To: Product design
Subject: Kick-off, upright ultra-low freezer with five storage levels

Hospital biobanks and university laboratories need long-term storage for boxed biological samples at -80 °C. We want an upright, single-door laboratory freezer for them. We plan 3,000 a year, at a factory cost of about $3,400 each.

**Storage**
- Hold -80 °C in a 32 °C room, day and night.
- Take 25 standard racks, five to a level. Each rack is 140 mm wide, 560 mm long and 220 mm high.
- Carry 50 kg on each level.
- Taking a rack from one level must not expose the other four.
- Whatever the racks stand on, above the lowest level, must lift out for cleaning without tools. Surfaces are wiped with 70% ethanol.

**Site**
- Pass upright through a doorway 2,030 mm high. The freezer is moved empty, by two people, on a level floor.
- Stand in a bay 1,300 mm wide and 1,200 mm deep, including handles, the closed door and the cord.
- Weigh no more than 350 kg empty.
- Run from a 120 V, 60 Hz, 20 A outlet (NEMA 5-20) and draw no more than 16 A continuously.

**Use**
- Staff wear thick gloves. Opening or closing the door must take no more than 80 N at the hand, including soon after it was last shut.
- The door must lock with a key.
- Auditors want a paper temperature record on stock 152 mm seven-day charts, readable with the door shut.
- Customers pass their own probe into the storage space through a 25.4 mm bore.
- A power failure must raise an alarm at the freezer and at the building's monitoring system.
- Anything that clogs with room dust must come out from the front without tools.

Layout, materials, processes and suppliers are open.

# The design

**Racks set the inside, the doorway sets the outside**

Five racks side by side are 700 mm wide. I allow 30 mm at each wall for shelf supports and a probe guard, so the chamber is 760 mm wide. It is 685 mm deep and 1,275 mm high, about 664 litres. Four shelves on a 250 mm pitch make five levels. The tightest has 232 mm of clear height for a 220 mm rack.

The doorway allows 2,030 mm and I take 1,980. The machinery goes underneath, below 435 mm. On top it would put two 24 kg compressors more than 1.6 m up, on a freezer that has to be moved upright.

The wall decides the heat load. With urethane foam at 0.022 W/mK, a mean area of 6.2 m² and a difference of 112 K, 135 mm walls leak 0.022 × 6.2 × 112 / 0.135 = 113 W, and the thinner door adds a few watts. Over the same area, 100 mm would leak about 40 W more, all of it to be pumped from -80 °C. Vacuum panels would allow a thinner wall, but they cost more and the bay has width to spare. Thick foam wins on the cost aim. The body comes out 1,030 mm wide and 820 mm deep, with a 105 mm door in front.

**Steel must not reach from warm to cold**

Shell, liner and door are 1 mm coated steel, with the foam bonding them into a stiff sandwich. Skins of 1.5 mm would add 57 kg over 14.5 m² and break the mass limit. A stainless liner would resist scratches better, but coated steel serves the cost.

At the door opening the skins must stop short of each other. If steel bridged the 74 mm between shell flange and liner lip, it would carry 50 × 4.53 m × 0.001 m × 112 / 0.074 = 343 W, three times the wall loss. A 2 mm PVC breaker strip there carries about 2 W. Silicone gaskets snap into the breakers and seal on three lines. Their free height is 19.5 mm in a 16 mm space, so they are squeezed 3.5 mm, or 18%. A loop of warm liquid line behind the front flange keeps the seat dry.

Each level gets its own light steel inner door with a spring catch.

**Getting down to -80 °C**

The evaporator has to run near -88 °C. R-404A boils at -46 °C at atmospheric pressure, so a single stage would suck from a deep vacuum. I use a cascade of two stock 600 W compressors. The first, on R-404A, cools a plate exchanger to about -40 °C. The second, on R-508B, condenses there and boils in copper tube round the liner.

A finned evaporator with a fan inside the chamber would take rack space and collect frost. Refrigerated shelves could not lift out. So the tube runs outside the liner, under the foam: seven full passes round three walls and about half of an eighth, 140 mm apart, and a loop over the ceiling. The bender takes 6 m, so it is four lengths of alternating 8 and 9.5 mm tube that slide into each other for brazing.

The condenser has three rows of 112 aluminium fins, 5.6 m² in all. I estimate 92 W/K, so 1.2 kW leaves at about 45 °C in a 32 °C room. That is still to be tested.

**A door that gloves can close**

A plain pull handle would put the whole gasket force on the hand. Instead a lever on the door's left edge carries a cam track that catches a roller on the cabinet. Over 60° of lever travel the track draws the door in by 9 mm, while a hand 180 mm from the pivot moves 188 mm: 21 to 1 before friction. The last 10° fall back 0.25 mm past a crest, so the gaskets hold the lever shut. The lock's tongue blocks the roller's way out.

Air that enters warm shrinks as it cools. Each kilopascal on the 0.97 m² opening holds the door with at least 970 N. A heated 14 mm tube through the door lets the pressure level out.

The lever is die-cast aluminium, because track, stop rib, pivot boss and bowed grip then come from one tool. The roller is acetal, on a stainless post. Hinges are die-cast too, with lift-off pins. The door weighs about 40 kg, and with hinges 1,310 mm apart each sees about 390 × 0.53 / 1.31 = 160 N sideways. Hinge and latch screws go into 6 mm tapped plates buried in the foam, since 1 mm skin would not hold an M6 thread.

**Shelves and load**

Shelves are folded 1.2 mm stainless, notched over clips that hang in slotted pilasters. They lift 6 mm to clear the clips and come out. I size them for 540 N. The front edge carries half: 270 × 742 / 8 = 25 N·m. Counting 30 mm of deck with the folded edge, that gives about 100 MPa. The worst place is the side edge at the front notch, 47 mm behind the corner: 135 × 47 = 6.3 N·m on the 12 mm of height left there, about 135 MPa against 205 MPa yield. Each clip takes 135 N.

**Making 3,000 a year**

Large panels are turret-punched or laser-cut and folded, because 3,000 sets do not pay for press dies. Clips, at 48,000 a year, are stamped. The 12,000 pilasters are roll-formed. Breakers and gaskets are extruded and mitred. The console over the recorder and keypad is moulded ABS in three tiers, with draft and 3 mm walls. Compressors, vessels, fan, recorder, lock and castors are bought.

The front grille hangs on two pegs and four magnets, so it pulls off by hand and the filter slides out sideways.

**Order of assembly**

The deck is welded, then fitted with castors, condenser, compressors and most of the vessels. The liner with its leak-tested evaporator goes up into the shell from below, and the bottom panel closes it with three screws. Breakers go on and the foam is poured. The cabinet is bolted to the deck and its four hanging tube ends are brazed through the hatches. Then come leak test, charge, lagging and wiring; gaskets, shelves and inner doors; the door, latch and console; and last the covers.

**Check against the brief**

- -80 °C in a 32 °C room: to be tested.
- 25 racks: met. Five take 700 mm of the 723 mm left at the narrowest place, between the shelf clips beside the racks' tops; the shelf is 645 mm deep, and the least height is 232 mm.
- 50 kg a level: met by calculation, at 55 kg a shelf. The lowest level stands on the foamed floor, at about 1.3 kPa under the racks; urethane of 45 kg/m³ bears over 100 kPa.
- One level exposed at a time: met, five inner doors, though some cold air can pass the shelves' edges.
- Lift-out shelves: met. Ethanol on the coated liner and the plastic console: to be tested.
- Doorway: met, 1,980 mm.
- Bay: met. Width is 1,141 mm from lever to door buffers. Depth is 1,024 mm from console to cord gland, which leaves 176 mm for the cord's bend.
- 350 kg: about 300 kg by estimate (skins 114, compressors 48, deck 45, foam 36, shelves 21, the rest about 40), to be weighed.
- 16 A: 6.5 + 6.5 + 0.4 A for motors, and 14 A allowed in all. To be confirmed at pull-down.
- 80 N: not shown. I expect 35 N at the lever and 45 N to break the door's suction, but 80 N at the hand balances only about 0.17 kPa. The vent's flow through its copper wool must be worked out before release, and both forces are to be tested.
- Key lock, 152 mm charts, 25.4 mm port: met.
- Power-failure alarm: a 12 V 7 Ah battery and remote contacts are provided. A sounder must be on the control board, whose circuit the model doesn't show; the alarm at the freezer and its running time to be tested.
- Filter from the front without tools: met.
- $3,400: not costed. Foam instead of vacuum panels, coated steel and stock compressors serve it.

Some weak spots remain. Three evaporator brazes are buried in foam and cannot be repaired, hence the helium test first. The last four tube ends are brazed through hatches, which is slow. The large panels do not fit a tumbler, so their edges are brushed by hand. Full, at about 550 kg on an uneven floor, two diagonal castors could see 275 kg each against a 250 kg rating. This stays open until castors rated above 275 kg replace them; with the present ones the freezer must stand on a level floor and be emptied before it is moved.

design.py (build123d, millimetres) builds the pieces and their assembly, and ends with product, the parts list, where each made piece names the folder of its shop programs. Its other words: bodies: what moves as one, the first standing still; joins: how the copies of a body hold; joints: a tree, each at 0 in the pose drawn; after: joints that move first; stops: copies that meet at the end of a range; followers: pushed along until they touch; cables: drawn only; order: each copy with the way it comes from, and how far; show: about six seconds of the product at work; along: threaded on before the wire is fixed; window: a spring in windows of both bodies; bends: pressed aside as the other moves; in_place: wound, tied or threaded where it sits; limbs: a latch, tab or flap that bends as part of its piece; carries: the load of its use; yearly: how many are made in a year; spec: the ratings, loads, sizes and flows of such a product; turn: leaves its place by turning; harnesses: wires and cables with their ends, holds and runs, cut to length. Part 1 of 4:

FILE: design.py
"""Upright -80 C freezer: foamed cabinet and door, cam latch, five inner doors, two-stage machine deck."""
from collections import Counter
from functools import cache
from math import cos, degrees, hypot, radians, sin, tan

from build123d import *


# Cabinet; its front face is y = 0
WIDTH, HEIGHT = 1030, 1980
DEPTH = 820
CLEARANCE, DECK_TOP = 75, 435
WALL, SKIN, LAP = 135, 1, 20
EDGE_BREAK = 0.2  # on the panels' cut edges that a hand meets
FLANGE, LIP, COVE = 40, 21, 15  # shell's front flange, liner's lip, liner's rear corners
SIDE, CAB_H, MID = WIDTH / 2, HEIGHT - DECK_TOP, (HEIGHT + DECK_TOP) / 2
ROOM_X, ROOM_Y, ROOM_H = SIDE - WALL, DEPTH - WALL, CAB_H - 2 * WALL
ACCESS_BORE, ACCESS_D = 25.4, 30  # 1 inch probe port
POUR_D, BLEED_D = 30, 2  # the foam goes in, the air comes out

# Door and seals; places on the seal are measured in from the cabinet's edge
GAP, DOOR_T, DOOR_R = 20, 105, 3
FRONT = -GAP - DOOR_T
SEAL_OUT, SEAL_IN, BULBS, BULB_W = 33, 121, (47, 77, 107), 24
BREAKER_T, CHANNEL_W, CHANNEL_H, SQUEEZE, DOOR_BULB = 2, 10, 10, 3.5, 8
GROOVES = BULBS[::2]
HINGE_Z, HINGE_OFF, HINGE_SCREW, DOOR_SWING = (560, 1870), 16, 35, 181
LEAF_T, KNUCKLE_R, KNUCKLE_FOOT, PIN_SEAT = 6, 10, 10.5, 18.5
SCREW_ROW, BACKING, BACKING_X, BACKING_T, BUFFER_X = (-28, 0, 28), (84, 90), 21, 6, 53  # buried tapped plates
BACKING_TAPS = [*[(0, y) for y in SCREW_ROW], (BUFFER_X, 0)]

# Latch, in the lever's frame: origin on the pivot in the parting plane, x forward, y up
PIVOT_Y, PIVOT_Z, LEVER_OFF, LEVER_SWING = -31, 1195, 48, 90
DISC_X, DISC_R, DISC_FACE, DISC_DEEP = -20, 69, 4, 39
GRIP_CENTRE, GRIP_R, GRIP_W, GRIP_H, GRIP_WALL, SKIRT_ARC, GRIP_END = (-133, 59), 188, 24, 33, 4.5, (-41, -9), 60
SCOOP, SCOOP_W, SCOOP_FLOOR, CAST_WALL = ((0, 0), (-12, -25), (-48, -60)), 25, -12, 3.5
LOCK, LOCK_SQUARE, LOCK_TURN, TONGUE_L, TONGUE_ANGLE = (-11, -24), 8, 180, 34, -18
STOP_POST, STOP_D, STOP_TOP, PIVOT_D, WELD_ROOM = (19, 42), 12, 17, 14, 2
LOCK_D, LOCK_FLATS, MOUTH_ROOF = 16, 13.5, -16  # double-D lock body; roof of the roller's way in
ROLLER_X, ROLLER_D, ROLLER_TOP, ROLLER_L = -52, 16, 22, 14
CAM_THROW, CAM_CREST, CAM_END = 24, 10, 70  # eccentric track: offset, lever angles of crest and mouth
RIB_T, RIB_TIP, BOSS_END, LATCH_PLATE, END_PLAY = 4, -38, -28, 5, 0.5
DRAFT = 1.5

# Chamber
DOORS, DOOR_PITCH, INNER_H, INNER_SWING = 5, 255, 252, 125
INNER_AXIS, CATCH_T, CATCH_FREE = (ROOM_X - 3, -2), 0.8, 6
INNER_LEFT, INNER_RIGHT = -ROOM_X - 10, ROOM_X - 8
SHELF_Z, SHELF_W, SHELF_D, SHELF_H, SHELF_Y = [835 + 250 * k for k in range(4)], 742, 645, 18, 345
NOTCH_W, NOTCH_H, SHELF_LIFT = 4, 6, 5  # notches in the shelf's sides sit over the clips; their mouths are flared
PILASTER_Y, PILASTER_Z, PILASTER_L, PILASTER_H, SLOT_PITCH = (70, 620), 1209, 1208, 8, 25
GUARD_Y, GUARD_Z, GUARD_L = 440, 640, 300
PROBE_D, PROBE_L, PROBE_SEATS = 6.35, 50, ((5, 9), (-5, 9))  # control probe and recorder's probe: up, off the wall

# Console, in its frame: x right, y up, z out of the door
CONSOLE_X, CONSOLE_Z, CONSOLE_W, TIERS = -290, 1267, 340, (208, 170, 178)
CROWN, CROWN_R, SHELL_T, WINDOW_T, SEAM = 54, 500, 3, 2.5, 0.8
ROOT_R, SHUT_OFF = SHELL_T / 2, 5  # inside corners; lean of the faces where cavity and core meet
WELL_W, WELL_H, WELL_FLOOR = 196, 184, 24
WINDOW_W, WINDOW_X, WINDOW_RIM, WINDOW_AXIS, WINDOW_SWING = 190, -2, 36, (87.5, 40.5), 92.5
TAB_ROOT = -68
DISH_ANGLE, DISH_R, DISH_DEEP = -11.3, 30, 1.2  # finger dish beside the window's tab
CHART_D, CHART_Y, PEN_PIVOT = 152, -10, (-20, 76)  # 6 inch seven-day chart
PAD_W, PAD_H, PAD_Y, PAD_FLOOR = 164, 94, 15, 43
DISPLAY, KEYS = (-40, -14), ((40, -4), (40, -24), (56, -14), (70, -14))
PANEL_BOARD, PANEL_BOARD_Y, PANEL_POST, PCB = (156, 84), -9, 30, 1.6
LENS, KEY_D, KEY_SEAL_T = (60, 27, 0.8), 7.5, 0.5
CRADLE_Y, CRADLE_T, SIDE_SCREW_Z, VENT_D = (-20, 30), 1.5, 11, 25  # cradles of control bezel and hood, pressure port

# Deck
DECK_FRONT, FLOOR_T, FRAME_T, COVER_T = -55, 3, 2, 1.2
FLOOR, DECK_H, DECK_MID = CLEARANCE + FLOOR_T, DECK_TOP - CLEARANCE, (DECK_TOP + CLEARANCE) / 2
DECK_D, DECK_Y = DEPTH - FRAME_T - DECK_FRONT, (DEPTH - FRAME_T + DECK_FRONT) / 2
FACE, FASCIA_H = DECK_FRONT - FRAME_T, DECK_H - 6
HATCH, COVER = (740, 280), (800, 320)  # in both sides and the rear
FASCIA_W, FASCIA_D, MAGNET_T = 1024, 55, 3
CASTOR_X, CASTOR_Y, CASTOR_PLATE = 465, (10, 760), 6
GRILLE, GRILLE_PITCH, GRILLE_COUNT, GRILLE_SLOT = (274, 254), (34, 33), (11, 10), (44, 18, 6)

# Refrigeration
COIL_X, COIL_Z, PLENUM = 275, 260, 130
FINS, FIN_PITCH, FIN_T, FIN_W, FIN_H, PASSES, PASS_PITCH = 112, 3.2, 0.2, 31, 288, 8, 36  # one row; there are three
COIL_W, COIL_Y, TUBE_END = (FINS - 1) * FIN_PITCH + FIN_T, DECK_FRONT + PLENUM / 2, COIL_X - 205
COLLARS = [PASS_PITCH * (PASSES / 2 - 0.25 - k) for k in range(PASSES)]
ROWS = [(COIL_Y + row * PASS_PITCH * cos(radians(30)), up) for row, up in ((1, 1), (0, -1), (-1, 1))]  # the middle row is turned over, which staggers it
PASS_AT = [(y, COIL_Z + up * z) for y, up in ROWS for z in COLLARS]  # the gas runs against the air
FILTER, FAN_D = (370, 286, 12), 254
LARGE, MEDIUM, SMALL, CAPILLARY, CONDUIT = (9.5, 0.7, 20), (8, 0.7, 18), (6, 0.7, 18), (2.2, 0.6, 30), (12, 1, 30)  # d, wall, bend
COLD = (*LARGE[:2], 30)  # wider bends for the lagging
CONDUIT_HOLE = CONDUIT[0] + 0.4
WIDE_CAPILLARY = (CAPILLARY[0], 0.5, CAPILLARY[2])  # stage one carries the heat of stage two's compressor as well
SOCKET, BRAZE_GAP, LAG, VESSEL_LAG = 10, 0.1, 19, 25
ACC_D, ACC_H, FOOT_D, FOOT_H, EXCHANGER_H, WELL_DEEP = 76, 160, 50, 30, 156, 45
COMPRESSORS, ACCUMULATORS, DRIERS = ((300, 310), (300, 640)), ((-30, 370, FOOT_H), (40, 750, FOOT_H)), ((-200, 60), (-370, 640))
SEPARATOR, EXCHANGER, TANK, RISER, LOOP_IN = (60, 490), (-180, 660), (-150, 300), (-300, 755), (-60, 60)
DRIER_TOP, DRIER_L, REDUCER_TOP, REDUCER_L, MOUNT_H = 330, 110, 310, 30, 20
TEE_ARM, LIQUID_X, SPIRAL_W = 20, -130, 70
WRAP_FRONT, WRAP_Z, COIL_END = 120, [1680 - 140 * k for k in range(8)], 40
# mouths of the sockets, from each vessel's foot
SUCTION, OIL_IN, DISCHARGE = (-50, 25, 262), (-50, -25, 262), (-150, 0, 122)
ACC_IN, ACC_OUT, ACC_SPARE = (-25, 0, 182), (25, 0, 182), (0, -25, 182)
SEP_IN, SEP_OUT, SEP_OIL, TANK_PORT = (-65, 0, 122), (-20, 0, 222), (20, 0, 222), (0, 0, 252)
BOIL_IN, BOIL_OUT, GAS_IN, LIQUID_OUT = (-50, -80, 182), (50, -80, 182), (50, 80, 182), (-50, 80, 182)
SEP_SWITCH, TANK_SPARE = (0, -24, 222), (-30, 0, 252)
FEET = [(x, y) for x in (-80, 80) for y in (-100, 100)]

# Electrics
RELAY_BOARD, RELAY_AT, RELAY_POST, LID_POST = (140, 240), (-410, 380), 20, 35
SOCKET_ROW, SWITCH_SOCKETS = RELAY_BOARD[1] / 2 - 10, ((-3, 1), (29.5, -1))  # the pressure switches' sockets: x, edge
SOCKET_PEGS = [(x, side * (SOCKET_ROW + 4.32)) for x, side in SWITCH_SOCKETS]  # Micro-Fit 43650
BATTERY, BATTERY_AT = (151, 65, 94), (-380, 60)  # 12 V 7 Ah case
BREAKER_CUT, ROCKER_CUT, CORD_D, CABLE_D, LEADS_D = (22, 30), (19.4, 13), 8.5, 5.6, 2.1
CHART_NETS = ["CHART", "CHART_RETURN"]  # the recorder's own probe only passes over both boards
CONSOLE_NETS, ALARM_NETS = ["+12V", "GND", "TO_DOOR", "TO_DECK", *CHART_NETS], ["ALARM_NC", "ALARM_COM", "ALARM_NO"]

RIGHT, LEFT, BACK, FORE, UP, DOWN = (1, 0, 0), (-1, 0, 0), (0, 1, 0), (0, -1, 0), (0, 0, 1), (0, 0, -1)
CUT = Mode.SUBTRACT


def at(x, y, z, way=UP, across=None):
    """A place whose z points along way and whose x points along across."""
    return Plane((x, y, z), across or (BACK if way[0] else RIGHT), way).location


def polar(r, angle, centre=(0, 0)):
    return centre[0] + r * cos(radians(angle)), centre[1] + r * sin(radians(angle))


def corners(x, y):
    return [(i * x, j * y) for i in (-1, 1) for j in (-1, 1)]


def port(vessel, mouth, way=UP):
    """Where a tube ends in a vessel's socket."""
    return tuple(Vector(0, 0, FLOOR) + Vector(vessel) + Vector(mouth) - Vector(way) * SOCKET)


def arch(start, end, top, *via):
    return [start, *[(*point[:2], top) for point in (start, *via, end)], end]


def conduit(first, second, depths):
    """Each end stands through a hole in a skin, which holds it while the foam rises."""
    return CONDUIT, [tuple((place * Pos(Z=-z)).position) for place, z in zip((first, first, second, second), (-SKIN, *depths, -SKIN))]


def wraps(size, *passes):
    """To and fro on the liner's three walls."""
    x, y = ROOM_X + SKIN + size[0] / 2, ROOM_Y + SKIN + size[0] / 2
    return [(*point, WRAP_Z[k]) for k in passes for point in [(x, WRAP_FRONT), (x, y), (-x, y), (-x, WRAP_FRONT)][::(-1) ** k]]


def raised(point, by):
    return (*point[:2], point[2] + by)


def spiral(drier, hand, turns):
    """Down from a drier and round a falling coil, which it leaves toward the back."""
    x, y = drier
    ring = [(x, y), (x + hand * SPIRAL_W, y), (x + hand * SPIRAL_W, y + SPIRAL_W), (x, y + SPIRAL_W)]
    return [(x, y, DRIER_TOP - DRIER_L + SOCKET), *[(*ring[k % 4], 175 - k) for k in range(4 * turns + 2)]]


# Places of the pieces
LEFT_SIDE, RIGHT_SIDE = at(-SIDE, DEPTH / 2, MID, RIGHT), at(SIDE, DEPTH / 2, MID, LEFT)
TOP, BOTTOM, REAR = at(0, DEPTH / 2, HEIGHT, DOWN, BACK), at(0, DEPTH / 2, DECK_TOP, UP, BACK), at(0, DEPTH - SKIN, MID, FORE)
CHAMBER = at(0, 0, MID)
LINER_ENDS = [at(0, ROOM_Y / 2 + SKIN, MID - way[2] * (ROOM_H / 2 + SKIN), way, BACK) for way in (UP, DOWN)]
DOOR, DOOR_BACK = at(0, FRONT, MID, BACK), at(0, -GAP, MID, FORE)
SEAL_FACES = [at(0, 0, MID, FORE), at(0, -GAP, MID, BACK)]
UPRIGHTS = [face * Rot(Z=a) * Pos(-SIDE, 0) for face in SEAL_FACES for a in (0, 180)]
CROSSBARS = [face * Rot(Z=a) * Pos(-CAB_H / 2, 0) for face in SEAL_FACES for a in (90, 270)]
LEAVES = [at(SIDE, -GAP / 2, z, RIGHT, way) for way in (BACK, FORE) for z in HINGE_Z]
KNUCKLE = at(0, -2, HINGE_OFF, BACK)
LATCH = at(-SIDE, PIVOT_Y, PIVOT_Z, LEFT, FORE)
LEVER, STRIKE = LATCH * Pos(Z=LEVER_OFF), LATCH * Pos(ROLLER_X, 0)
LOCK_SEAT = LEVER * Pos(*LOCK, SCOOP_FLOOR)
BACKED = [leaf * Pos(HINGE_SCREW, 0) for leaf in LEAVES] + [STRIKE * Pos(-17, 0) * Rot(Z=180), LATCH * Pos(22, 0)]
BUFFERS = [seat * Pos(BUFFER_X, 0) for seat in BACKED[:2]]
INNER_Z = [MID + DOOR_PITCH * (k - (DOORS - 1) / 2) for k in range(DOORS)]
INNER_DOORS = [at((INNER_LEFT + INNER_RIGHT) / 2, 0, z, FORE) for z in INNER_Z]
INNER_HINGES, CATCHES = [at(*INNER_AXIS, z) for z in INNER_Z], [at(-ROOM_X, 0, z) for z in INNER_Z]
PILASTERS = [at(-way[0] * (ROOM_X - PILASTER_H), y, PILASTER_Z, (-way[0], 0, 0)) for way in (RIGHT, LEFT) for y in PILASTER_Y]
CLIPS = [at(s * ROOM_X, y, z, (0, s, 0), (-s, 0, 0)) for s in (-1, 1) for z in SHELF_Z for y in PILASTER_Y]
GUARD, PROBE_CLIP = at(-ROOM_X, GUARD_Y, GUARD_Z), at(-ROOM_X, GUARD_Y + 40, GUARD_Z, RIGHT, UP)
ACCESS = [at(-250, DEPTH, 770, BACK), at(-250, ROOM_Y, 770, FORE)]
POURS = [at(x, DEPTH - SKIN, MID, BACK) for x in (-440, 440)] + [at(0, FRONT + DOOR_T / 2, DECK_TOP, DOWN)]
BLEEDS = [REAR * Pos(480 * i, 730 * j) for i in (-1, 0, 1) for j in (-1, 0, 1)] + [at(480 * i, FRONT + DOOR_T / 2, HEIGHT) for i in (-1, 0, 1)]
BEZEL, PANEL, HOOD = [at(CONSOLE_X, FRONT, CONSOLE_Z + sum(TIERS[:k]) + h / 2, FORE) for k, h in enumerate(TIERS)]
VENT, CRADLES = HOOD * Pos(Z=-DOOR_T), [place * Pos(0, y) for place, y in zip((PANEL, HOOD), CRADLE_Y)]
RECORDER, CONTROL = BEZEL * Pos(Z=WELL_FLOOR + 2), PANEL * Pos(0, PANEL_BOARD_Y, PANEL_POST - SKIN)
HUB, PEN = RECORDER * Pos(0, CHART_Y), RECORDER * Pos(*PEN_PIVOT) * Rot(Z=-4)
ON_CONTROL = PANEL * Pos(Z=PANEL_POST - SKIN + PCB)
DECK_FLOOR, DECK_SIDES = at(0, DECK_Y, CLEARANCE), [at(-SIDE, DECK_Y, DECK_MID, RIGHT), at(SIDE, DECK_Y, DECK_MID, LEFT, FORE)]
BULKHEAD, DECK_REAR = at(0, FACE, CLEARANCE + FASCIA_H / 2, BACK, LEFT), at(0, DEPTH, DECK_MID, FORE)
FASCIA, HATCHES = BULKHEAD * Pos(Z=-MAGNET_T - FASCIA_D), [*DECK_SIDES, DECK_REAR * Pos(40, 0)]
END_PLATES = [at(COIL_X + s * COIL_W / 2, COIL_Y, COIL_Z, (s, 0, 0), (0, s, 0)) for s in (-1, 1)]
HAIRPINS, RETURN_BENDS = [[at(x, *a, Vector(way).cross(Vector(0, *b) - Vector(0, *a)), way) for a, b in zip(PASS_AT[k::2], PASS_AT[k + 1::2])]
                          for k, x, way in ((0, TUBE_END, RIGHT), (1, TUBE_END + SOCKET, LEFT))]
TEE, CAPILLARY_CLIP = at(*LOOP_IN, DRIER_TOP - TEE_ARM), at(DRIERS[0][0] - SPIRAL_W / 2, DRIERS[0][1] + SPIRAL_W, FLOOR)
SHROUD, FAN = [at(COIL_X, DECK_FRONT + PLENUM + COVER_T, COIL_Z, way) for way in (FORE, BACK)]
RAILS = [at(COIL_X, FACE, COIL_Z, FORE) * Rot(Z=a) * Pos(0, FILTER[1] / 2) for a in (0, 180)]
RELAYS, STRAP = at(*RELAY_AT, CLEARANCE + RELAY_POST), at(*BATTERY_AT, FLOOR)
LID = RELAYS * at(0, 0, PCB + LID_POST + COVER_T, DOWN)
MAINS_SWITCH, GLAND, ALARM_SOCKET, BATTERY_SWITCH = at(-450, DEPTH, 330, BACK), at(-470, DEPTH, 190, BACK), at(-450, DEPTH, 390, BACK), at(-465, FACE, 290, FORE)
# a stud for each earth wire: supply, both compressors, fan, and both ends of the cabinet's bond
EARTHS = [at(x, y, FLOOR) for x, y in ((-440, 640), *[(460, y - 105) for _, y in COMPRESSORS], (60, 125), (460, 130))] + [at(450, 130, DECK_TOP, DOWN)]
DOOR_SENSOR, PRESSURE_SWITCH, CONDENSER_SWITCH = at(-430, -36, CLEARANCE + FASCIA_H), Pos(port(SEPARATOR, SEP_SWITCH)), TEE * at(TEE_ARM - SOCKET, 0, 0, RIGHT)
PROBE_WRAP = at(LIQUID_X, PASS_AT[-1][0], 200)
PROBES = [*[PROBE_CLIP * at(x, PROBE_L / 2, z, FORE) for x, z in PROBE_SEATS], at(*EXCHANGER, FLOOR + EXCHANGER_H - WELL_DEEP + PROBE_L, DOWN), PROBE_WRAP * Pos(0, (MEDIUM[0] + PROBE_D) / 2)]
GROMMET_Y, GROMMET_Z, CABLE_X, CABLE_Y, PROBE_X = (120, -75), 1700, 465, 230, -440
GROMMETS = [*[at(SIDE, y, GROMMET_Z, RIGHT) for y in GROMMET_Y], PANEL * Pos(135, 10), at(CABLE_X, CABLE_Y, DECK_TOP, DOWN)]
PROBE_SEALS = [at(-ROOM_X, 330, GUARD_Z, RIGHT), at(PROBE_X, 140, DECK_TOP, DOWN)]
DOOR_PLUG = at(SIDE + 8, GROMMET_Y[0], GROMMET_Z - 190)
TIE_MOUNTS = [at(x, y, FLOOR, UP, along) for x, y, along in (
    (-400, 600, FORE), (-245, 330, FORE), (-130, 205, RIGHT), (80, 205, RIGHT), (-230, 460, RIGHT), (60, 432, RIGHT), (-280, 300, FORE), (-30, 170, RIGHT),
    (-460, 190, BACK), (-436, 200, BACK), (LIQUID_X, 80, BACK), (-340, 160, LEFT))]
TIE_MOUNTS += [at(x, y, DECK_TOP, DOWN, along) for xs, y, along in (
    ((-320, 10, 300), CABLE_Y, RIGHT), ((-20, -340), PRESSURE_SWITCH.position.Y, LEFT), ((-30, -320), 120, LEFT), ((-330,), 560, LEFT), ((-450,), 640, FORE)) for x in xs]
TIE_MOUNTS += [at(SIDE, y, DOOR_PLUG.position.Z + z, RIGHT, along) for y, z, along in ((GROMMET_Y[0], 100, DOWN), (GROMMET_Y[0], -100, DOWN), (-38, -100, UP), (GROMMET_Y[1], 100, UP))]

# Places of the fasteners
HINGE_SCREWS = [place * Pos(0, y, LEAF_T) for place in BACKED[:4] for y in SCREW_ROW]
LATCH_SCREWS = [place * Pos(0, y, LATCH_PLATE) for place in BACKED[4:] for y in SCREW_ROW]
PILASTER_RIVETS = [place * at(x, k * (PILASTER_L / 2 - 12), PILASTER_H - COVER_T, DOWN) for place in PILASTERS for k in (-1, 0, 1) for x in (-17, 17)]
LEAF_SCREWS = [at(ROOM_X - 1, 14, z + k, LEFT) for z in INNER_Z for k in (-90, 90)]
LINER_SCREWS = [at(1 - ROOM_X, GUARD_Y + k * (GUARD_L / 2 - 9), GUARD_Z, RIGHT) for k in (-1, 1)] + [PROBE_CLIP * Pos(17, 0, 2)]
SHELL_SCREWS = [at(x, DEPTH, DECK_TOP + 12, BACK) for x in (-400, 0, 400)]  # they cut through the paint and earth the shell
HINGE_RIVETS = [at(INNER_RIGHT - 11, -1, z + k, FORE) for z in INNER_Z for k in (-90, 90)]
CATCH_RIVETS = [at(x - ROOM_X, -1, z, FORE) for z in INNER_Z for x in (50, 85)]
RECORDER_SCREWS = [RECORDER * Pos(x, y) for x, y in corners(74, 80)]
CRADLE_SCREWS = [place * Pos(x, 0, CRADLE_T) for place in CRADLES for x in (-152, 152)]
CONSOLE_SCREWS = [place * at(way[0] * (CONSOLE_W / 2 - 0.15), 0, SIDE_SCREW_Z, way) for place in CRADLES for way in (LEFT, RIGHT)]
CONTROL_POSTS, RELAY_POSTS = [[place * Pos(x, y) for x, y in corners(w / 2 - 6, h / 2 - 6)] for place, (w, h) in ((CONTROL, PANEL_BOARD), (RELAYS, RELAY_BOARD))]
RELAY_POSTS += [RELAYS * Pos(s * (RELAY_BOARD[0] / 2 - 6), 0) for s in (-1, 1)]
CABINET_BOLTS = [at(x, DECK_Y + y, DECK_TOP - FRAME_T, DOWN) for x, y in corners(SIDE - 22, 290)]
COVER_SCREWS = [side * Pos(x, y, -COVER_T) * Rot(X=180) for side in HATCHES for x, y in corners(385, 120)]
RAIL_SCREWS = [at(COIL_X + x, FACE - COVER_T, COIL_Z + z, FORE) for x, z in corners(198, 153)]
SHROUD_SCREWS, FAN_SCREWS = [FAN * Pos(x, y) for x, y in corners(198, 100)], [FAN * Pos(x, y, 4) for x, y in corners(115, 115)]
STRAP_STUDS = [STRAP * Pos(s * (BATTERY[0] / 2 + 14), 0, -FLOOR_T) for s in (-1, 1)]
BATTERY_STOPS = [STRAP * Pos(0, s * (BATTERY[1] / 2 + 3.4), -FLOOR_T) for s in (-1, 1)]
MAGNETS = [BULKHEAD * Pos(x, y) * Rot(X=180) for x, y in corners(FASCIA_W / 2 - 15, 70)]
PEGS = [BULKHEAD * Pos(s * (FASCIA_W / 2 - 16), 115, FRAME_T) * Rot(X=180) for s in (-1, 1)]
CASTORS = [at(s * CASTOR_X, y, CLEARANCE - CASTOR_PLATE) for s in (-1, 1) for y in CASTOR_Y]
MOUNTS = [at(x + u, y + v, FLOOR) for x, y in COMPRESSORS for u, v in FEET]
DECK_NUTS = [place * seat for seat in (at(0, 0, -FLOOR_T, DOWN), Pos(Z=MOUNT_H + 3)) for place in MOUNTS] + [place * Pos(Z=FLOOR_T + COVER_T) for place in STRAP_STUDS]
VESSEL_STUDS = [at(x, y, CLEARANCE, DOWN) for x, y, *_ in (*ACCUMULATORS, SEPARATOR, TANK, *[(EXCHANGER[0], EXCHANGER[1] + k) for k in (-80, 80)])]

# Middle lines of the tubes
WRAP_TOP, UPPER, LOWER = MID + ROOM_H / 2 + SKIN + MEDIUM[0] / 2, wraps(LARGE, 0, 1, 2), wraps(LARGE, 5, 6, 7)[:-2]
TAIL, INLETS = port(ACCUMULATORS[1], ACC_IN), [port(spot, SUCTION) for spot in COMPRESSORS]
LOOP_X, LOOP_Y, LOOP_LOW, LOOP_HIGH = SIDE - 28, SKIN + LARGE[0] / 2, DECK_TOP + 28, HEIGHT - 28
TUBES = {
    # the evaporator: the bender takes 6 m, so it is four lengths whose ends slide into each other
    "Ceiling coil": (MEDIUM, [
        (*RISER, REDUCER_TOP - SOCKET), (*RISER, WRAP_TOP),
        *[(x, WRAP_FRONT + y, WRAP_TOP) for x, y in ((RISER[0], 0), (-50, 0), (-50, 480), (200, 480), (200, 0), (410, 0))],
        (410, WRAP_FRONT, WRAP_TOP - 42), (*UPPER[0][:2], WRAP_TOP - 76), raised(UPPER[0], COIL_END - SOCKET)]),
    "Wall coil": (LARGE, [raised(UPPER[0], COIL_END), *UPPER, raised(UPPER[-1], -COIL_END)]),
    "Middle coil": (MEDIUM, [raised(UPPER[-1], SOCKET - COIL_END), *wraps(MEDIUM, 3, 4), raised(LOWER[0], COIL_END - SOCKET)]),
    "Bottom coil": (LARGE, [raised(LOWER[0], COIL_END), *LOWER, (TAIL[0], *LOWER[-1][1:]), (*TAIL[:2], WRAP_Z[-1]), TAIL]),
    "Frame loop": (LARGE, [  # warm liquid keeps the gasket's seat dry
        (*LOOP_IN, DRIER_TOP - SOCKET), (*LOOP_IN, LOOP_LOW),
        *[(x, LOOP_Y, z) for x, z in ((LOOP_IN[0], LOOP_LOW), (LOOP_X, LOOP_LOW), (LOOP_X, LOOP_HIGH), (-LOOP_X, LOOP_HIGH), (-LOOP_X, LOOP_LOW), (DRIERS[0][0], LOOP_LOW))],
        (*DRIERS[0], LOOP_LOW), (*DRIERS[0], DRIER_TOP - SOCKET)]),
    "First discharge": (MEDIUM, [port(COMPRESSORS[0], DISCHARGE, LEFT), (15, COMPRESSORS[0][1], FLOOR + DISCHARGE[2]), (15, COMPRESSORS[0][1], PASS_AT[0][1]),
                                 (15, *PASS_AT[0]), (TUBE_END + SOCKET, *PASS_AT[0])]),
    "First liquid line": (MEDIUM, [(TUBE_END + SOCKET, *PASS_AT[-1]), (LIQUID_X, *PASS_AT[-1]), *[(x, y, TEE.position.Z) for x, y in (
        (LIQUID_X, PASS_AT[-1][0]), (LIQUID_X, LOOP_IN[1]), (LOOP_IN[0] - TEE_ARM + SOCKET, LOOP_IN[1]))]]),
    "First capillary": (WIDE_CAPILLARY, [*spiral(DRIERS[0], -1, 6), *arch((DRIERS[0][0] - SPIRAL_W, 500, 150), port(EXCHANGER, BOIL_IN), 305)]),
    "First return": (COLD, arch(port(EXCHANGER, BOIL_OUT), port(ACCUMULATORS[0], ACC_IN), 345)),
    # loops in the suction and oil lines take up the compressors' rocking
    "First suction": (COLD, arch(port(ACCUMULATORS[0], ACC_OUT), INLETS[0], 395, (90, ACCUMULATORS[0][1]), (90, 185), (170, 185), (170, INLETS[0][1]))),
    "Second discharge": (MEDIUM, [  # its loop before the rear vents is the desuperheater
        port(COMPRESSORS[1], DISCHARGE, LEFT), *[(x, y, FLOOR + DISCHARGE[2]) for x, y in ((120, COMPRESSORS[1][1]), (120, 795), (460, 795))],
        *[(x, y, 140) for x, y in ((460, 795), (120, 795), (120, 600), (-50, 600))],
        *[(-50, y, FLOOR + SEP_IN[2]) for y in (600, SEPARATOR[1])], port(SEPARATOR, SEP_IN, LEFT)]),
    "Second gas line": (LARGE, arch(port(SEPARATOR, SEP_OUT), port(EXCHANGER, GAS_IN), 365)),
    "Second liquid line": (COLD, arch(port(EXCHANGER, LIQUID_OUT), (*DRIERS[1], DRIER_TOP - SOCKET), 380)),
    "Second capillary": (CAPILLARY, [*spiral(DRIERS[1], 1, 6), (*RISER, 150), (*RISER, REDUCER_TOP - REDUCER_L + SOCKET)]),
    "Second suction": (COLD, arch(port(ACCUMULATORS[1], ACC_OUT), INLETS[1], 395, (430, ACCUMULATORS[1][1]), (430, 540), (330, 540), (330, INLETS[1][1]))),
    "Oil return": (SMALL, arch(port(SEPARATOR, SEP_OIL), port(COMPRESSORS[1], OIL_IN), 390, (SEPARATOR[0] + SEP_OIL[0], 430), (INLETS[1][0], 430))),
    "Tank line": (SMALL, arch(port(TANK, TANK_PORT), port(ACCUMULATORS[1], ACC_SPARE), 395)),
    "Cabinet conduit": conduit(GROMMETS[3], GROMMETS[0], (GROMMET_Z - DECK_TOP, SIDE - CABLE_X)),
    "Door conduit": conduit(*GROMMETS[1:3], (100, GROMMET_Y[1] - FRONT)),
    "Probe conduit": conduit(*PROBE_SEALS, (-ROOM_X - PROBE_X, 60)),
}
COILS = list(TUBES)[:4]
LAID = {name: Pos(points[0]) for name, (_, points) in TUBES.items()}


# Features
def block(x0, x1, y0, y1, z0, z1, mode=Mode.ADD):
    with Locations(((x0 + x1) / 2, (y0 + y1) / 2, (z0 + z1) / 2)):
        Box(abs(x1 - x0), abs(y1 - y0), abs(z1 - z0), mode=mode)


def slab(w, h, z0, z1, mode=Mode.ADD):
    block(-w / 2, w / 2, -h / 2, h / 2, z0, z1, mode)


def rod(d, z0, z1, centre=(0, 0), mode=Mode.ADD):
    with Locations((*centre, (z0 + z1) / 2)):
        Cylinder(d / 2, abs(z1 - z0), mode=mode)


def peg(d, z0, z1, centre=(0, 0), mode=Mode.ADD, draft=DRAFT):
    """A drafted round, d across at z0, narrowing toward z1."""
    with BuildSketch(Plane.XY.offset(z0)) as root:
        with Locations(centre):
            Circle(d / 2)
    drafted(root.sketch, z1 - z0, mode, draft)


def drafted(sketch, height, mode=Mode.ADD, draft=DRAFT):
    """Extrudes along z, narrowing as it goes."""
    for face in sketch.faces():
        extrude(face if face.normal_at().Z * height > 0 else -face, abs(height), taper=draft, mode=mode)


def pad(w, h, r, z0, z1, centre=(0, 0), mode=Mode.ADD, draft=DRAFT):
    """A rounded rectangle, w by h at z0, narrowing toward z1."""
    with BuildSketch(Plane.XY.offset(z0)) as root:
        with Locations(centre):
            RectangleRounded(w, h, r)
    drafted(root.sketch, z1 - z0, mode, draft)


def hexagon(flats, z0, z1, mode=Mode.ADD):
    with BuildSketch(Plane.XY.offset(z0)) as outline:
        RegularPolygon(flats / 2, 6, major_radius=False)
    extrude(outline.sketch, z1 - z0, mode=mode)


def holes(place, spots, d, reach=7):
    """Holes in the piece that stands at place, for the fasteners at spots."""
    with Locations([place.inverse() * spot for spot in spots]):
        Cylinder(d / 2, 2 * reach, mode=CUT)


def folded(t, length, points, plane=Plane.XZ, radii=None):
    """Sheet bent along a middle line, at an inside radius of t unless radii are given."""
    with BuildSketch(plane) as section:
        with BuildLine():
            FilletPolyline(*points, radius=[r + t / 2 for r in radii or [t] * (len(points) - 2)])
        trace(line_width=t)
    extrude(section.sketch, length / 2, both=True)


def pan(w, h, t, r=None, **flanges):
    """Sheet, w by h outside, on z = 0. Flanges E, N, W, S: (height, return inward, trim at each end)."""
    r = r or t
    edge = {side: half - (r + t) * (side in flanges) for side, half in zip("ENWS", (w / 2, h / 2) * 2)}
    block(-edge["W"], edge["E"], -edge["S"], edge["N"], 0, t)
    for side, (height, back, trim) in flanges.items():
        k = "ENWS".index(side)
        ahead, behind, out = edge["ENWS"[k - 3]], edge["ENWS"[k - 1]], edge[side] + r + t / 2
        legs = [(out, height - t / 2), (out + t / 2 - back, height - t / 2)] if back else [(out, height)]
        plane = Plane(Rot(Z=90 * k) * Pos(0, (ahead - behind) / 2) * Rot(X=90))
        folded(t, ahead + behind - 2 * trim, [(edge[side] - 1, t / 2), (out, t / 2), *legs], plane, [r] * len(legs))


def run_along(edge, section):
    """A section run along a straight edge, or round a bend to just short of its flats."""
    if edge.geom_type == GeomType.LINE:
        return Solid.extrude(Plane(edge @ 0, z_dir=edge % 0) * section, edge @ 1 - edge @ 0)
    edge = edge.trim(0.06, 0.94)
    spoke = edge @ 0 - edge.arc_center
    return Solid.revolve(Plane(edge @ 0, spoke, edge % 0) * section, degrees(edge.length / edge.radius), Axis(edge.arc_center, spoke.cross(edge % 0)))


def break_edges(sheet, t):
    """Breaks a sheet's cut edges on both faces, all but those of round holes."""
    skins = [face for face in sheet.faces() if 2 * face.area > t * sum(edge.length for edge in face.edges())]
    uses = Counter(edge for face in skins for edge in face.edges())
    rims = [edge for edge, count in uses.items() if count == 1 and not edge.is_closed]
    with BuildSketch(mode=Mode.PRIVATE) as corner:
        RegularPolygon(EDGE_BREAK, 4)
    add([run_along(edge, corner.face()) for edge in rims], mode=CUT)


def socket(mouth, size, way=UP, stub=30):
    """A brazing socket on a vessel, with its passage."""
    with Locations(at(*mouth, way)):
        rod(size[0] + 3, -stub + 2, 0)
        rod(size[0] + BRAZE_GAP, -SOCKET, 0, mode=CUT)
        rod(size[0] - 2 * size[1], -stub, 0, mode=CUT)


def bent_tube(size, points):
    d, wall, radius = size
    with BuildPart() as tube:
        with BuildLine() as path:
            FilletPolyline(*[Vector(p) - Vector(points[0]) for p in points], radius=radius)
        with BuildSketch(Plane((0, 0, 0), z_dir=Vector(points[1]) - Vector(points[0]))):
            Circle(d / 2)
            if wall:
                Circle(d / 2 - wall, mode=CUT)
        sweep(path=path.wire())
    return tube.part


def bury(place, *tubes):
    """Room in the foam for tubes and the foil tape over them."""
    for (d, _, radius), points in tubes:
        add(place.inverse() * Pos(points[0]) * bent_tube((d + 0.1, 0, radius), points), mode=CUT)


# Cabinet
def side_panel():
    pan(DEPTH, CAB_H, SKIN, W=(FLANGE, 0, 0), E=(LAP, 0, 0))


def end_panel():
    pan(DEPTH, WIDTH - 2 * SKIN, SKIN, W=(FLANGE, 0, FLANGE - 2.5), E=(LAP, 0, LAP - 2.5), N=(LAP, 0, 0), S=(LAP, 0, 0))


@cache
def make_left_side(as_cut=False):
    with BuildPart() as p:
        side_panel()
        holes(LEFT_SIDE, LATCH_SCREWS[:3], 7)
        if not as_cut:
            break_edges(p, SKIN)
    return p.part


@cache
def make_right_side(as_cut=False):
    with BuildPart() as p:
        side_panel()
        holes(RIGHT_SIDE, HINGE_SCREWS[:6] + BUFFERS, 7)
        holes(RIGHT_SIDE, GROMMETS[:1], CONDUIT_HOLE)
        if not as_cut:
            break_edges(p, SKIN)
    return p.part


@cache
def make_top_panel(as_cut=False):
    with BuildPart() as p:
        end_panel()
        if not as_cut:
            break_edges(p, SKIN)
    return p.part


@cache
def make_bottom_panel(as_cut=False):
    with BuildPart() as p:
        end_panel()
        holes(BOTTOM, CABINET_BOLTS, 8.7)
        holes(BOTTOM, [at(*xy, DECK_TOP) for xy in (RISER, TAIL[:2], LOOP_IN, DRIERS[0])], 14)
        holes(BOTTOM, [GROMMETS[3], PROBE_SEALS[1]], CONDUIT_HOLE)
        holes(BOTTOM, SHELL_SCREWS, 4.5)
        holes(BOTTOM, EARTHS[-1:], 4)
        if not as_cut:
            break_edges(p, SKIN)
    return p.part


@cache
def make_back_panel():
    with BuildPart() as p:
        slab(WIDTH - 6, CAB_H - 6, 0, SKIN)
        holes(REAR, ACCESS[:1], ACCESS_D + 0.4)
        for spots, d in ((POURS[:2], POUR_D), (BLEEDS[:9], BLEED_D), (SHELL_SCREWS, 2.7)):
            holes(REAR, spots, d)
    return p.part


@cache
def make_liner():
    x, y = ROOM_X + SKIN / 2, ROOM_Y + SKIN / 2
    half = [(ROOM_X + LIP, SKIN / 2), (x, SKIN / 2), (x, y)]
    with BuildPart() as p:
        folded(SKIN, ROOM_H - 2 * SKIN, half + [(-u, v) for u, v in half[::-1]], Plane.XY, (SKIN, COVE, COVE, SKIN))
        holes(CHAMBER, LINER_SCREWS, 2.7)
        holes(CHAMBER, LEAF_SCREWS, 5.4)
        holes(CHAMBER, PILASTER_RIVETS, 4.2)
        holes(CHAMBER, ACCESS[1:], ACCESS_D + 0.4)
        holes(CHAMBER, PROBE_SEALS[:1], CONDUIT_HOLE)
    return p.part


@cache
def make_liner_end():
    depth = ROOM_Y + 2 * SKIN
    with BuildPart() as p:
        pan(depth, 2 * ROOM_X + 4 * SKIN, SKIN, W=(SKIN - LIP, 0, 0), E=(LAP, 0, COVE), N=(LAP, 0, COVE), S=(LAP, 0, COVE))
        block(-depth / 2, SKIN - depth / 2, -ROOM_X - LIP, ROOM_X + LIP, SKIN - LIP, -SKIN)  # the lip runs on into the corners
    return p.part


def seal_bed(place):
    """Foam rises to the breakers between the skins and leaves room for their channels."""
    for outer, inner, depth, mode in [(FLANGE, WALL - LIP, SKIN, Mode.ADD)] + [(u - CHANNEL_W / 2, u + CHANNEL_W / 2, CHANNEL_H, CUT) for u in GROOVES]:
        with BuildSketch(Plane(place)) as ring:
            Rectangle(WIDTH - 2 * outer, CAB_H - 2 * outer)
            Rectangle(WIDTH - 2 * inner, CAB_H - 2 * inner, mode=CUT)
        extrude(ring.sketch, depth, -Plane(place).z_dir, mode=mode)


def plate_beds(place, seats):
    with Locations([place.inverse() * seat for seat in seats]):
        for tap in BACKING_TAPS:
            rod(8, -13, 0, tap, CUT)
        with Locations((BACKING_X, 0)):
            slab(*BACKING, -SKIN - BACKING_T, 0, CUT)


def make_cabinet_foam():
    with BuildPart() as p:
        block(SKIN - SIDE, SIDE - SKIN, SKIN, DEPTH - 2 * SKIN, SKIN - CAB_H / 2, CAB_H / 2 - SKIN)
        chamfer(p.edges(), 5)
        with BuildSketch():
            RectangleRounded(2 * (ROOM_X + SKIN), 2 * (ROOM_Y + SKIN), COVE + SKIN)
        extrude(amount=ROOM_H / 2, both=True, mode=CUT)
        shell = [LEFT_SIDE * make_left_side(as_cut=True), RIGHT_SIDE * make_right_side(as_cut=True), TOP * make_top_panel(as_cut=True), BOTTOM * make_bottom_panel(as_cut=True)]
        for skin in shell + [CHAMBER * make_liner()] + [place * make_liner_end() for place in LINER_ENDS]:
            add(CHAMBER.inverse() * skin, mode=CUT)
        seal_bed(CHAMBER.inverse() * SEAL_FACES[0])
        plate_beds(CHAMBER, [BACKED[k] for k in (0, 1, 4)])
        holes(CHAMBER, ACCESS[:1], ACCESS_D, WALL)
        holes(CHAMBER, CABINET_BOLTS, 12, 18)
        holes(CHAMBER, POURS[:2], POUR_D + 2, 4)
        holes(CHAMBER, LEAF_SCREWS, 8.5, 10)
        holes(CHAMBER, LINER_SCREWS + SHELL_SCREWS, 3.6, 11)
        holes(CHAMBER, PILASTER_RIVETS, 7.2, 5)
        bury(CHAMBER, *[TUBES[name] for name in (*COILS, "Frame loop", "Cabinet conduit", "Probe conduit")])
    return p.part


def mitred(section, length):
    """A length of a frame's profile; x runs in from the cabinet's edge."""
    extrude(section, length / 2, both=True)
    with BuildSketch() as plan:
        Polygon((0, -length / 2), (length / 2, 0), (0, length / 2), align=None)
    extrude(plan.sketch, 2 * GAP, both=True, mode=Mode.INTERSECT)


def breaker(length):
    with BuildPart() as p:
        with BuildSketch(Plane.XZ, mode=Mode.PRIVATE) as section:
            with Locations(((SEAL_OUT + SEAL_IN) / 2, BREAKER_T / 2)):
                Rectangle(SEAL_IN - SEAL_OUT, BREAKER_T)
            with Locations([(u, 0) for u in GROOVES]):
                Rectangle(CHANNEL_W, CHANNEL_H, align=(Align.CENTER, Align.MAX))
                Rectangle(CHANNEL_W - 2 * BREAKER_T, CHANNEL_H - BREAKER_T, align=(Align.CENTER, Align.MAX), mode=CUT)
                Rectangle(3, 2 * BREAKER_T, mode=CUT)
        mitred(section.sketch, length)
    return p.part


def gasket(length, heights):
    """Hollow bulbs on a web, with darts that snap into the breaker."""
    bulbs = BULBS[:len(heights)]
    with BuildPart() as p:
        with BuildSketch(Plane.XZ.shift_origin((0, 0, BREAKER_T)), mode=Mode.PRIVATE) as section:
            for u, height in zip(bulbs, heights):
                with Locations((u, 0)):
                    RectangleRounded(BULB_W, 2 * height, min(height - 2, 11))
                    RectangleRounded(BULB_W - 3, 2 * height - 3, min(height - 2, 11) - 1.5, mode=CUT)
            Rectangle(2 * WALL, 2 * GAP, align=(Align.CENTER, Align.MAX), mode=CUT)
            with Locations((bulbs[0] - BULB_W / 2, 0)):
                Rectangle(bulbs[-1] - bulbs[0] + BULB_W, 1.5, align=Align.MIN)
            with Locations([(u, 0) for u in bulbs[::2]]):
                Polygon((-1.4, 0), (-1.4, -2), (-2.6, -2), (-0.7, -7), (0.7, -7), (2.6, -2), (1.4, -2), (1.4, 0), align=None)
        mitred(section.sketch, length)
    return p.part


BULB_H = GAP - 2 * BREAKER_T + SQUEEZE
CABINET_BULBS = (BULB_H - DOOR_BULB, BULB_H, BULB_H)


def make_long_breaker():
    return breaker(CAB_H)


def make_short_breaker():
    return breaker(WIDTH)


def make_long_gasket():
    return gasket(CAB_H, CABINET_BULBS)


def make_short_gasket():
    return gasket(WIDTH, CABINET_BULBS)


def make_long_door_gasket():
    return gasket(CAB_H, [DOOR_BULB])


def make_short_door_gasket():
    return gasket(WIDTH, [DOOR_BULB])


def ring(d, bore, length):
    with BuildPart() as p:
        rod(d, 0, length)
        if bore:
            rod(bore, 0, length, mode=CUT)
    return p.part


def make_access_sleeve():
    return ring(ACCESS_D, ACCESS_BORE, WALL)


def make_backing_plate():
    with BuildPart() as p:
        pad(*BACKING, 3, 0, BACKING_T, (BACKING_X, 0), draft=0)
        for tap in BACKING_TAPS:
            rod(6, 0, BACKING_T, tap, CUT)
    return p.part


# Chamber
def make_pilaster():
    half = [(23, PILASTER_H - COVER_T / 2), (9, PILASTER_H - COVER_T / 2), (9, COVER_T / 2)]
    with BuildPart() as p:
        folded(COVER_T, PILASTER_L, half + [(-u, v) for u, v in half[::-1]])
        with Locations([(0, k * SLOT_PITCH) for k in range(-22, 23) if k]):
            Box(2, 14, 2 * COVER_T, mode=CUT)
        holes(PILASTERS[0], PILASTER_RIVETS[:6], 4.2)
    return p.part


def make_shelf_clip():
    face = PILASTER_H
    with BuildPart() as p:
        with BuildSketch() as outline:
            hook = [(2, 0), (2, -13), (face - 1.8, -13), (face - 1.8, -8), (face, -8)]
            heel = [(face, -19.1), (face - 0.8, -19.1), (face, -24)]  # its nib lies in the next slot
            Polygon(*hook, *heel, (face + 5, -24), (30, -5), (30, 0), align=None)
            fillet(outline.vertices().filter_by(lambda v: not 3 < v.X < face + 1), 1.5)
        extrude(amount=0.75, both=True)
    return p.part


def make_shelf():
    with BuildPart() as p:
        pan(SHELF_W, SHELF_D, COVER_T, N=(SHELF_H, 9, 0), S=(SHELF_H, 9, 0), E=(SHELF_H, 0, 0), W=(SHELF_H, 0, 0))
        half = [(NOTCH_W / 2, 0), (NOTCH_W / 2, SHELF_LIFT), (NOTCH_W, NOTCH_H)]
        with BuildSketch(Plane.YZ), Locations([(y - SHELF_Y, SHELF_H - NOTCH_H) for y in PILASTER_Y]):
            Polygon(*half, *[(-u, v) for u, v in half[::-1]], align=None)
        extrude(amount=SHELF_W, both=True, mode=CUT)
    return p.part


def make_inner_door():
    with BuildPart() as p:
        pan(INNER_RIGHT - INNER_LEFT, INNER_H, SKIN, N=(10, 0, 0), S=(10, 0, 0), W=(15, 7, 0))  # the returned edge is the pull
        holes(INNER_DOORS[0], HINGE_RIVETS[:2] + CATCH_RIVETS[:2], 3.2, 3)
    return p.part


def make_catch_spring():
    """Keeps the inner door shut; free, its nose stands CATCH_FREE degrees further toward the liner's wall."""
    with BuildPart() as p:
        folded(CATCH_T, 25, [(100, CATCH_T / 2), (6, CATCH_T / 2), (-0.45, 20), (6, 30)], Plane.XY, [4 * CATCH_T] * 2)
        holes(CATCHES[0], CATCH_RIVETS[:2], 3.1)
    return p.part


def make_probe_guard():
    half = [(SKIN / 2, GUARD_L / 2), (SKIN / 2, GUARD_L / 2 - 20), (20, GUARD_L / 2 - 20)]
    with BuildPart() as p:
        folded(SKIN, 50, half + [(u, -v) for u, v in half[::-1]], Plane.XY)
        with BuildSketch(Plane.YZ), GridLocations(115, 20, 2, 2):
            SlotOverall(100, 8)
        extrude(amount=25, mode=CUT)
        holes(GUARD, LINER_SCREWS[:2], 4.5)
    return p.part


# Door
def make_door_pan(as_cut=False):
    bend = DOOR_R + SKIN
    with BuildPart() as p:
        pan(WIDTH, CAB_H, SKIN, DOOR_R, E=(DOOR_T, FLANGE, 0), W=(DOOR_T, FLANGE, 0), N=(DOOR_T, 0, 0), S=(DOOR_T, 0, 0))
        for i, j in corners(1, 1):
            x, y = SIDE - SKIN, CAB_H / 2 - SKIN
            block(i * x, i * SIDE, 0, j * (y - 0.2), bend, DOOR_T - bend)  # the walls close the corner
            block(0, i * (x - 0.2), j * y, j * CAB_H / 2, bend, DOOR_T - bend)
        holes(DOOR, HINGE_SCREWS[6:] + LATCH_SCREWS[3:], 7)
        for spots, d in ((GROMMETS[1:3], CONDUIT_HOLE), (POURS[2:], POUR_D), (BLEEDS[9:], BLEED_D)):
            holes(DOOR, spots, d)
        holes(DOOR, RECORDER_SCREWS + CRADLE_SCREWS, 2.7, 30)
        holes(DOOR, CONTROL_POSTS, 4.2, 32)
        holes(DOOR, [HOOD], VENT_D + 0.4)
        if not as_cut:
            break_edges(p, SKIN)
    return p.part


def make_door_rail():
    with BuildPart() as p:
        folded(SKIN, WIDTH - 2 * FLANGE - 1, [(FLANGE, -SKIN / 2), (1.5 * SKIN, -SKIN / 2), (1.5 * SKIN, -LAP)])
    return p.part


def make_door_panel():
    with BuildPart() as p:
        slab(2 * (ROOM_X + LIP), ROOM_H + 2 * LIP, 0, SKIN)
        holes(DOOR_BACK, [VENT], VENT_D + 0.4)
    return p.part


def make_door_foam():
    with BuildPart() as p:
        slab(WIDTH - 2 * SKIN, CAB_H - 2 * SKIN, SKIN, DOOR_T - SKIN)
        fillet(p.edges().filter_by(Axis.Y) + p.edges().filter_by(Axis.X).group_by(Axis.Z)[0], DOOR_R)
        add([DOOR.inverse() * place * make_door_rail() for place in CROSSBARS[2:]], mode=CUT)
        seal_bed(DOOR.inverse() * SEAL_FACES[1])
        plate_beds(DOOR, [BACKED[k] for k in (2, 3, 5)])
        holes(DOOR, [HOOD], VENT_D, DOOR_T)
        holes(DOOR, POURS[2:], POUR_D + 2, 4)
        holes(DOOR, RECORDER_SCREWS, 3.6, 33)
        holes(DOOR, CRADLE_SCREWS, 3.6, 11)
        bury(DOOR, TUBES["Door conduit"])
    return p.part


def make_hinge_leaf(as_cast=False):  # lift-off hinge
    with BuildPart() as p:
        with BuildSketch(Plane.XZ.offset(2)):
            Polygon((-KNUCKLE_FOOT, 0), (KNUCKLE_FOOT, 0), (KNUCKLE_R, HINGE_OFF), (-KNUCKLE_R, HINGE_OFF), align=None)
            with Locations((0, HINGE_OFF)):
                Circle(KNUCKLE_R)
        extrude(amount=35)
        pad(60, 52, 3, 0, 30, mode=Mode.INTERSECT)
        pad(34, 80, 5, 0, LEAF_T, (31.5, 0))
        pad(24, 22, 2, 0, LEAF_T + 2, (12, -14))
        pad(12, 16, 2, 0, 6, (-1, -14), CUT, 3)
        for y in SCREW_ROW:
            peg(8, 0, LEAF_T, (HINGE_SCREW, y), CUT, 3)  # the play sets the door on its gasket
        with Locations(KNUCKLE):
            if as_cast:
                Cone(5, 5.6, PIN_SEAT - 1, align=(Align.CENTER, Align.CENTER, Align.MAX), mode=CUT)
            else:
                rod(12, -PIN_SEAT, 0, mode=CUT)
    return p.part


def make_vent_sleeve():
    return ring(VENT_D, VENT_D - 4, DOOR_T)


def make_vent_tube():  # ends 4 short of the cold face
    return ring(16, 14, DOOR_T + 4)


def make_vent_cap():
    with BuildPart() as p:
        peg(34, 0, 2)
        peg(VENT_D - 4.1, 0, -3, draft=1)
        peg(VENT_D - 7, -3, 0, mode=CUT)
        for k in range(6):
            peg(3.5, 0, 2, polar(5.5, 60 * k), CUT)
    return p.part

# Latch
def grip_bar(inset, start, end, depth=0):
    """The bowed grip between two angles, with a skirt of depth toward the door; with an inset, the hollow in it."""
    levels = sorted({-depth, GRIP_H - inset} if inset else {-depth, 0, GRIP_H})
    flank = [(GRIP_W / 2 - inset - (z if inset else abs(z)) * tan(radians(DRAFT)), z) for z in levels]
    with BuildPart() as p:
        with BuildSketch(Plane.XZ.rotated((0, 0, -90))) as section:
            Polygon(*[(GRIP_R + u, z) for u, z in flank], *[(GRIP_R - u, z) for u, z in flank[::-1]], align=None)
            fillet(section.vertices().group_by(Axis.Y)[-1], 10 - inset)
        revolve(axis=Axis.Z, revolution_arc=180)
        with BuildPart(mode=Mode.INTERSECT):
            with BuildSketch(mode=Mode.PRIVATE) as sector:
                Polygon((0, 0), polar(2 * GRIP_R, start), polar(2 * GRIP_R, end), align=None)
                if inset:
                    offset(amount=-inset)
            drafted(sector.sketch, GRIP_H + 1)
            drafted(sector.sketch, -DISC_DEEP, draft=DRAFT * (-1 if inset else 1))
    return Pos(GRIP_CENTRE) * p.part


def scoop(grow):
    """The curved hollow that holds the pivot screw and the lock."""
    with BuildPart() as p:
        with BuildSketch(Plane.XY.offset(SCOOP_FLOOR - grow), mode=Mode.PRIVATE) as floor:
            SlotArc(Edge.make_three_point_arc(*SCOOP), SCOOP_W + 2 * grow)
        drafted(floor.sketch, 25, draft=-3)
    return p.part


def housing_room():
    """The room inside the lever's round housing, less the cam track, stop rib and pivot boss that stand in it."""
    lean = (ROLLER_TOP - LEVER_OFF - RIB_TIP) * tan(radians(DRAFT))
    centre = polar(CAM_THROW, CAM_CREST)
    track = hypot(ROLLER_X - centre[0], centre[1]) + ROLLER_D / 2 + lean
    shut, opened = ROLLER_D / 2 + lean, STOP_POST[0] - STOP_D / 2 - (STOP_TOP - LEVER_OFF - RIB_TIP) * tan(radians(DRAFT))
    with BuildPart() as p:
        peg(2 * (DISC_R - CAST_WALL), -DISC_DEEP, 0, (DISC_X, 0))
        add(grip_bar(GRIP_WALL, *SKIRT_ARC, DISC_DEEP))
        peg(11, -DISC_DEEP, 0, (43, 18))  # blunts the wall between housing and grip
        add(scoop(CAST_WALL), mode=CUT)
        with BuildPart(mode=CUT):
            peg(2 * (track + RIB_T), RIB_TIP, 1, centre, draft=-DRAFT)
            peg(2 * track, RIB_TIP, 1, centre, CUT)
            with BuildSketch(Plane.XY.offset(RIB_TIP), mode=Mode.PRIVATE) as sector:
                Polygon((0, 0), (0, shut + 1), (-150, shut + 1), polar(150, 180 + CAM_END), align=None)
            drafted(sector.sketch, 1 - RIB_TIP, Mode.INTERSECT, -DRAFT)
        peg(7, RIB_TIP, 1, (-35, -61.5), CUT, -DRAFT)  # ties the track's mouth to the wall
        pad(62, opened - shut, 1, RIB_TIP, GRIP_H, (ROLLER_X - 11, (opened + shut) / 2), CUT, -DRAFT)  # meets the roller shut, the stop post open
        peg(25, SCOOP_FLOOR, BOSS_END, mode=CUT)
    return p.part


def make_lever(as_cast=False):
    with BuildPart() as p:
        peg(2 * DISC_R, 0, DISC_FACE, (DISC_X, 0))
        fillet(p.edges().group_by(Axis.Z)[-1], 3)
        with BuildPart():  # blend from the face up into the grip
            rod(2 * DISC_R - 8, DISC_FACE - 1, DISC_FACE, (DISC_X, 0))
            peg(2 * DISC_R - 8, DISC_FACE, DISC_FACE + 4, (DISC_X, 0), draft=30)
            with Locations((*GRIP_CENTRE, DISC_FACE + 2)):
                Cone(GRIP_R - GRIP_W / 2 - 6, GRIP_R - GRIP_W / 2 + 1, 4, mode=CUT)
        peg(2 * DISC_R, 0, -DISC_DEEP, (DISC_X, 0))
        add(scoop(0), mode=CUT)
        add(grip_bar(0, *SKIRT_ARC, DISC_DEEP))
        add(grip_bar(0, SKIRT_ARC[1] - 2, GRIP_END))
        pad(4, 25, 1, 0, 3.2, (GRIP_CENTRE[0] + GRIP_R + GRIP_W / 2 - 2, GRIP_CENTRE[1]), draft=0.7)  # flat for the gate
        add(grip_bar(GRIP_WALL, SKIRT_ARC[1] - 1.2, GRIP_END), mode=CUT)  # cored from behind
        add(housing_room(), mode=CUT)
        pad(46, 26, 2, -DISC_DEEP, MOUTH_ROOF, (-7, -75), CUT, 3)  # the roller's way in
        pad(30, 26, 2, -DISC_DEEP, MOUTH_ROOF, (1, -62), CUT, 3)
        with BuildSketch(Plane.XY.offset(SCOOP_FLOOR - CAST_WALL), mode=Mode.PRIVATE) as lock_hole, Locations(LOCK):  # the flats keep the lock from turning
            Circle((LOCK_D + 0.5) / 2)
            Rectangle(LOCK_FLATS + 0.6, 2 * LOCK_D, mode=Mode.INTERSECT)
        drafted(lock_hole.sketch, CAST_WALL, CUT, 3)
        if as_cast:
            peg(PIVOT_D + 1.4, BOSS_END, SCOOP_FLOOR, mode=CUT, draft=2.5)
        else:
            rod(PIVOT_D + 2, BOSS_END, SCOOP_FLOOR, mode=CUT)
    return p.part
